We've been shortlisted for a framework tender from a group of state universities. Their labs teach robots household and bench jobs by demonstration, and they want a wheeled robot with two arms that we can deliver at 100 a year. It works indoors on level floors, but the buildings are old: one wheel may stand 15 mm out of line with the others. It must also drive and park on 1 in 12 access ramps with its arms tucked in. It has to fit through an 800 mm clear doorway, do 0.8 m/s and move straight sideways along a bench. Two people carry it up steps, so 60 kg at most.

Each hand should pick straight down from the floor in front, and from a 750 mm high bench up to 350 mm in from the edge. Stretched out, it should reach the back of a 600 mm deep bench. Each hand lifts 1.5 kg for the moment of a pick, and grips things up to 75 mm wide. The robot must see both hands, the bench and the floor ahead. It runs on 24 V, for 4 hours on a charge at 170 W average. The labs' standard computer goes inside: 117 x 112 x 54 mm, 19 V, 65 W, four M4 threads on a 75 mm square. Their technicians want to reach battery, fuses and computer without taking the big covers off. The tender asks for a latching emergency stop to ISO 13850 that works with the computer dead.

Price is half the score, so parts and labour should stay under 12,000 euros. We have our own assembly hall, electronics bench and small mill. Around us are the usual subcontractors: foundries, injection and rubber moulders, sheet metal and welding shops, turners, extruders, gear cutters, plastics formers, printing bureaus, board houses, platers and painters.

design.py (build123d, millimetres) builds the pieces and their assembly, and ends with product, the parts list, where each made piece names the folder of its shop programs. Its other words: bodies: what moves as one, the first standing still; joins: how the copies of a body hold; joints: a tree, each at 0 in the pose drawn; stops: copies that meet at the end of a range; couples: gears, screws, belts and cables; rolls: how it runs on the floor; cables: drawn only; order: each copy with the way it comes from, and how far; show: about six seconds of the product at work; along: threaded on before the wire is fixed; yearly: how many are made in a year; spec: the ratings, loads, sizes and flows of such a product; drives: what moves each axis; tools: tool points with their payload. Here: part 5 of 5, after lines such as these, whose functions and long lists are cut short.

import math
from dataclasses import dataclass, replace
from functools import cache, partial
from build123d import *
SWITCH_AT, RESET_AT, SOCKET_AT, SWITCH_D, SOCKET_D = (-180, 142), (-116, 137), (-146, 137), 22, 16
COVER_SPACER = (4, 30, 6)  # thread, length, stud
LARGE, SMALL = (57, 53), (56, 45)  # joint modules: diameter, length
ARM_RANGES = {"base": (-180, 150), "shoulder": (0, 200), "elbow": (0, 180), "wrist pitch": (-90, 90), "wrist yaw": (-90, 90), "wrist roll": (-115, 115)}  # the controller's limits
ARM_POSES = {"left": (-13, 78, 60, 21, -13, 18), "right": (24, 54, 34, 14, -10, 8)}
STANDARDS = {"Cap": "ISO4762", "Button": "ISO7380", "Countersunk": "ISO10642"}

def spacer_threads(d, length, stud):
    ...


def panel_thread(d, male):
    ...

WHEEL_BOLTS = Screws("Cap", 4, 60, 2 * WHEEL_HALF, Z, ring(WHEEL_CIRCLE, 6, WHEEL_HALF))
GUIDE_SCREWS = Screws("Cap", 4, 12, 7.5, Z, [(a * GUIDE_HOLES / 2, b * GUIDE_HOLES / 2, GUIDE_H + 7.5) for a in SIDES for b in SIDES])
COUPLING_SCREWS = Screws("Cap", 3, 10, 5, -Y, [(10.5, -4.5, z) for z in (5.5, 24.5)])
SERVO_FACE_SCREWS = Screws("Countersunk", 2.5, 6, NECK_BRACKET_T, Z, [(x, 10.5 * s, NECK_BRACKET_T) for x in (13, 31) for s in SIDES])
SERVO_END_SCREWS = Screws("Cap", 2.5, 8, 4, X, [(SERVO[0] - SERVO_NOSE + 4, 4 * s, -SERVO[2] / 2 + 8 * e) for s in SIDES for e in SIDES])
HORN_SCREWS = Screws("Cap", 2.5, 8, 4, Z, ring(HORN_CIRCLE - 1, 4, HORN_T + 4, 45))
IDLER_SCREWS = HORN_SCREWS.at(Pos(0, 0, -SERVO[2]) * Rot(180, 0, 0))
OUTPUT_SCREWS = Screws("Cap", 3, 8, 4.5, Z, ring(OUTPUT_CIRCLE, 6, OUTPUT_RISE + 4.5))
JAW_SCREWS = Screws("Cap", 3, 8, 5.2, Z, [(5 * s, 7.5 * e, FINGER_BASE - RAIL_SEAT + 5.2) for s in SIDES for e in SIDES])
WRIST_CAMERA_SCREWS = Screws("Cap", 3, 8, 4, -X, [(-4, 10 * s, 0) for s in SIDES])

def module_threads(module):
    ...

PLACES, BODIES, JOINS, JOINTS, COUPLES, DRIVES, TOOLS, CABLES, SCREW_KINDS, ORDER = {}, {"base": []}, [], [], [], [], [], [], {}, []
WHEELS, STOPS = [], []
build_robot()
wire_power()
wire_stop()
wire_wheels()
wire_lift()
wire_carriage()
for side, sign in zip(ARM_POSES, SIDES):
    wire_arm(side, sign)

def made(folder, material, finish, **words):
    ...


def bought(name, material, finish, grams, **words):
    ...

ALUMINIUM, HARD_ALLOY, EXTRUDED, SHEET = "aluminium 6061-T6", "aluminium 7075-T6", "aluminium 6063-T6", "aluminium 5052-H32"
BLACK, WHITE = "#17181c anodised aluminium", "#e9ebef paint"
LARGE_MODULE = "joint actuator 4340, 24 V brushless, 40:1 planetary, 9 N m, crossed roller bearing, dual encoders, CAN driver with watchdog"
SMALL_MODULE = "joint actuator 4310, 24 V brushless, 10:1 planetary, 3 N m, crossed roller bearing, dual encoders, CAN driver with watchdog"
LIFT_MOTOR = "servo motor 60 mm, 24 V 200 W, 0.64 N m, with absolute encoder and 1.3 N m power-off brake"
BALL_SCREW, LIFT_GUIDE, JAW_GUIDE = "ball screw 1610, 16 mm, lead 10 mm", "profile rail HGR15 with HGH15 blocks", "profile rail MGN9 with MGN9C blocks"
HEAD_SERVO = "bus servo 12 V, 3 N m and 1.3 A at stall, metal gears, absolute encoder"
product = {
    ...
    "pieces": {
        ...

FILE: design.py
        "Panel nut 16": bought("panel nut M16 x 1", "steel", "steel", 4, threads=panel_thread(SOCKET_D, False)),
        "Spine": made("spine", EXTRUDED, BLACK),
        "Column foot": made("column_foot", ALUMINIUM, BLACK),
        "Column head": made("column_head", ALUMINIUM, BLACK),
        "Slot strip": made("slot_strip", SHEET, BLACK),
        "Lift rail": bought(LIFT_GUIDE, "steel", "steel", 870),
        "Lift guide block": bought(LIFT_GUIDE, "steel", "steel", 180, threads=GUIDE_SCREWS.threads()),
        "Ball screw": bought(BALL_SCREW, "steel", "steel", 820),
        "Ball nut": bought(BALL_SCREW, "steel", "steel", 220),
        "Fixed bearing unit": bought("screw support BK12, paired angular contact bearings", "steel", "blackened steel", 360),
        "Floating bearing unit": bought("screw support BF12, ball bearing", "steel", "blackened steel", 280),
        "Lock nut": bought("bearing lock nut M12 x 1 with clamp screw", "steel", "blackened steel", 15),
        "Jaw coupling": bought("clamping jaw coupling 30 x 30, bores 14 and 10", "aluminium", "aluminium", 42, threads=COUPLING_SCREWS.threads()),
        "Lift servo motor": bought(LIFT_MOTOR, "aluminium", "black paint", 1300),
        "Lift motor shaft": bought(LIFT_MOTOR, "steel", "steel", 65),
        "Rubber buffer": bought("rubber buffer 12 x 20 with M4 stud", "rubber", "black rubber", 4, threads=spacer_threads(4, 0, 8)[:1]),
        "Limit switch": bought("inductive limit switch 24 V", "plastic", "#d8a820 plastic", 12),
        "Cable clamp": made("cable_clamp", "PA12", "black plastic"),
        "Energy chain end": bought("end link with tie comb, of an energy chain 20 x 10.5 inside, R 38, 360 long", "plastic", "black plastic", 30),
        "Chain anchor": made("chain_anchor", "PA12", "black plastic"),
        "Chain arm": made("chain_arm", "PA12", "black plastic"),
        "Seam bracket": made("seam_bracket", "PA12", "black plastic"),
        "Stop bracket": made("stop_bracket", "PA12", "#e8c81c paint"),
        "Cover grommet": bought("rubber grommet, bore 16, for a 20 mm hole in a 2.5 mm wall", "rubber", "black rubber", 1.5),
        "Nut block": made("nut_block", ALUMINIUM, BLACK),
        "Slider": made("slider", ALUMINIUM, BLACK),
        "Gusset": made("gusset", ALUMINIUM, BLACK),
        "Cover spacer": bought("hexagon spacer M4 x 30, male and female", "steel", "zinc steel", 8, threads=spacer_threads(*COVER_SPACER)),
        "Column cover left": made("column_cover_left", "ABS", "#dfe4e6 paint", inside="black plastic"),
        "Column cover right": made("column_cover_right", "ABS", "#dfe4e6 paint", inside="black plastic"),
        "Carriage plate": made("carriage_plate", ALUMINIUM, BLACK),
        "Carriage beam": made("carriage_beam", EXTRUDED, "aluminium"),
        "Torso post": made("torso_post", EXTRUDED, "aluminium"),
        "Carriage cover": made("carriage_cover", "ABS", WHITE),
        "Torso shell": made("torso_shell", "ABS", WHITE),
        "Torso cap": made("torso_cap", "PA12", WHITE),
        "Apron": made("apron", "fabric", "#dcc7a4 fabric"),
        "Chest lid": made("chest_lid", "ABS", "#dcc7a4 paint"),
        "Neck bracket": made("neck_bracket", SHEET, "aluminium"),
        "Neck": made("neck", "PA12", WHITE),
        "Face shell": made("face_shell", "PA12", WHITE),
        "Head back": made("head_back", "PA12", WHITE),
        "Head servo": bought(HEAD_SERVO, "plastic", "light grey plastic", 72, threads=SERVO_FACE_SCREWS.threads() + SERVO_END_SCREWS.threads()),
        "Head servo horn": bought(HEAD_SERVO, "aluminium", "aluminium", 10, threads=HORN_SCREWS.threads() + IDLER_SCREWS.threads()),
        "Large joint module": bought(LARGE_MODULE, "aluminium", "black paint", 320, threads=module_threads(LARGE)),
        "Large module output": bought(LARGE_MODULE, "steel", "steel", 42, threads=OUTPUT_SCREWS.threads()),
        "Small joint module": bought(SMALL_MODULE, "aluminium", "black paint", 260, threads=module_threads(SMALL)),
        "Small module output": bought(SMALL_MODULE, "steel", "steel", 40, threads=OUTPUT_SCREWS.threads()),
        "Idle bearing outer ring": {"bought": "BEARING 6802"},
        "Idle bearing inner ring": {"bought": "BEARING 6802"},
        "Arm foot": made("arm_foot", ALUMINIUM, BLACK),
        "Shoulder base": made("shoulder_base", ALUMINIUM, BLACK),
        "Joint housing": made("joint_housing", ALUMINIUM, BLACK),
        "Wrist housing": made("wrist_housing", ALUMINIUM, BLACK),
        "Socket cover": made("socket_cover", "PA12", "black plastic"),
        "Idle cap": made("idle_cap", ALUMINIUM, BLACK),
        "Arm tube": made("arm_tube", EXTRUDED, BLACK),
        "Forearm tube": made("forearm_tube", EXTRUDED, BLACK),
        "Forearm cover": made("forearm_cover", "PA12", "#9aa6b6 plastic"),
        "Shoulder drive cheek": made("shoulder_drive_cheek", ALUMINIUM, BLACK),
        "Shoulder idle cheek": made("shoulder_idle_cheek", ALUMINIUM, BLACK),
        "Elbow drive cheek": made("elbow_drive_cheek", ALUMINIUM, BLACK),
        "Elbow idle cheek": made("elbow_idle_cheek", ALUMINIUM, BLACK),
        "Wrist drive cheek": made("wrist_drive_cheek", ALUMINIUM, BLACK),
        "Wrist idle cheek": made("wrist_idle_cheek", ALUMINIUM, BLACK),

        "Elbow block": made("elbow_block", ALUMINIUM, BLACK),
        "Wrist head": made("wrist_head", ALUMINIUM, BLACK),
        "Wrist cap": made("wrist_cap", "PA12", "black plastic"),
        "Roll bracket": made("roll_bracket", ALUMINIUM, BLACK),
        "Roll cover": made("roll_cover", "PA12", "black plastic"),
        "Gripper housing": made("gripper_housing", ALUMINIUM, BLACK),
        "Gripper frame": made("gripper_frame", ALUMINIUM, BLACK),
        "Gripper pinion": made("gripper_pinion", HARD_ALLOY, BLACK),
        "Gripper rack": made("gripper_rack", HARD_ALLOY, BLACK),
        "Jaw rail": bought(JAW_GUIDE, "steel", "steel", 55),
        "Jaw guide block": bought(JAW_GUIDE, "steel", "steel", 16, threads=JAW_SCREWS.threads()),
        "Finger": made("finger", "PA12", "black plastic"),
        "Finger pad": made("finger_pad", "rubber", "black rubber"),
        "Camera mount": made("camera_mount", "PA12", "black plastic"),
        "Wrist depth camera": bought("short range depth camera, USB 3, 5 V 1.5 W", "aluminium", "#3a3e46 paint", 60, threads=WRIST_CAMERA_SCREWS.threads()),
        **{name: {"bought": f"TAPPING {s.d}x{s.length}" if s.head == "Tapping" else f"{STANDARDS[s.head]} M{s.d:g}x{s.length:g}"} for name, s in SCREW_KINDS.items()},
        WHEEL_BOLTS.name: {"bought": f"ISO4762 M{WHEEL_BOLTS.d}x{WHEEL_BOLTS.length}", "finish": "zinc steel"},
    },
    "bodies": BODIES,
    "joins": JOINS,
    "joints": JOINTS,
    "stops": STOPS,
    "couples": COUPLES,
    "drives": DRIVES,
    # The payload is a brief load, as on all arms with these modules: at full stretch it takes 26 of the shoulder's 27 N m peak, and the drivers
    # limit its time by the windings' temperature. Within the rated torques the hand holds 0.4 kg with the forearm level and the upper arm upright.
    # Lifted, stretched and loaded, the robot stands on a slope of 6 degrees and tips at 1.1 m/s2; with the arms out, the controller brakes at 0.5 m/s2 at most.
    # The wheels' spring brakes are sized to that pose: each gives 15 N at the floor, so the front pair, on which it would tip, slows it by 0.52 m/s2 only.
    # All four stop it from 1 m/s in 0.45 m, or 0.7 m in that pose, and hold it on a ramp of 1 in 12.
    "tools": TOOLS,
    "rolls": {"along": [0, -1, 0], "wheels": WHEELS},  # it also slides sideways and turns on the spot
    # Rails. Battery: 24 V 36 Ah, 60 A fuse, by 6 mm2 cores to the power board, and from there through the main switch.
    #   Charging, 5 A: socket, blocking diode, 10 A fuse, battery; 1.5 mm2. The socket's pins are dead without the charger.
    #   Logic, 24 V 5 A fuse: converter, 19 V 5 A, to the computer, whose USB feeds the base camera.
    #   Hub, 24 V 2 A fuse: through the energy chain to the hub and its three cameras, which stay on in a stop.
    #   Stop, 24 V 2 A fuse: safety relay, with both contacts of the stop button, the reset button and the contactor's mirror contact on its inputs.
    #     The stop needs neither computer nor bus. Two instant contacts open both safe torque off inputs of the lift driver and of the four wheel drivers,
    #     by leads of their own, and the spring brakes close. The third drops two relays on the power board, which open the arms' CAN buses, and tells the computer:
    #     no command reaches a joint, and after 0.1 s without one each module only damps, so that the arms sink slowly and make no powered move.
    #     3 s later the delayed contact drops the contactor. After a reset the drive rail is charged through 6.8 ohm before the contactor closes.
    #   Drives, 24 V 60 A behind the contactor, with the brake chopper, which takes what they feed back:
    #     front wheels and rear wheels, 20 A each, 2.5 mm2: two drivers each, one lead from each driver to its motor, brake and encoder;
    #     lift, 20 A, 2.5 mm2: servo driver, with leads to motor and brake, to the encoder and to both limit switches;
    #     arms and head, 40 A maxi fuse, two 4 mm2 silicone cores through the energy chain to the carriage board: 21 A at rated torque and speed,
    #     47 A with both arms at their peak, which is 118 % of the fuse and does not open it within minutes;
    #     from there a 20 A fuse, a 30 A plug and 1.5 mm2 to each arm's seven joint modules, chained with their CAN bus (10 A rated, 23 A at peak);
    #     head, 12 V 2 A for each servo from a converter of its own on the carriage board; their data comes from the hub.
    # CAN from the computer: one bus to the front drivers, one to the lift and rear drivers, two by way of the power board's relays and the energy chain to the arms.
    # The leads of battery, main switch, contactor and carriage board are single cores; every other cable carries its return within it. Those in the chain are rated for a radius of 5 d.
    "cables": CABLES,
    "order": ORDER,
    "show": [
        {"move": {"roll": 250, "lift": -25, "head tilt": 15, "left shoulder": 48, "left elbow": 4, "left wrist pitch": 5, "left gripper": 100, "right gripper": 100}, "seconds": 1.4},
        {"move": {"left gripper": 50}, "seconds": 0.5},
        {"move": {"lift": 110, "head tilt": -10, "left shoulder": 0, "left elbow": 15, "left wrist pitch": 0, "right shoulder": 30, "right elbow": 40, "right base": -25}, "seconds": 1.4},
        {"move": {"lift": 200, "left base": 55, "left wrist yaw": 30, "left wrist roll": 80, "head pan": 40, "right wrist pitch": 35, "right wrist yaw": -30, "right wrist roll": -70}, "seconds": 1},
        {"move": {"left gripper": 110, "right gripper": 0}, "seconds": 0.6},
        {"move": {"roll": 0, "lift": 0, "head pan": 0, "head tilt": 0, **{f"{side} {joint}": 0 for side in ARM_POSES for joint in (*ARM_RANGES, "gripper")}}, "seconds": 2},
    ],
    "spec": {"grams": 48000, "volts": 24, "watts": 170, "run_hours": 4},
}
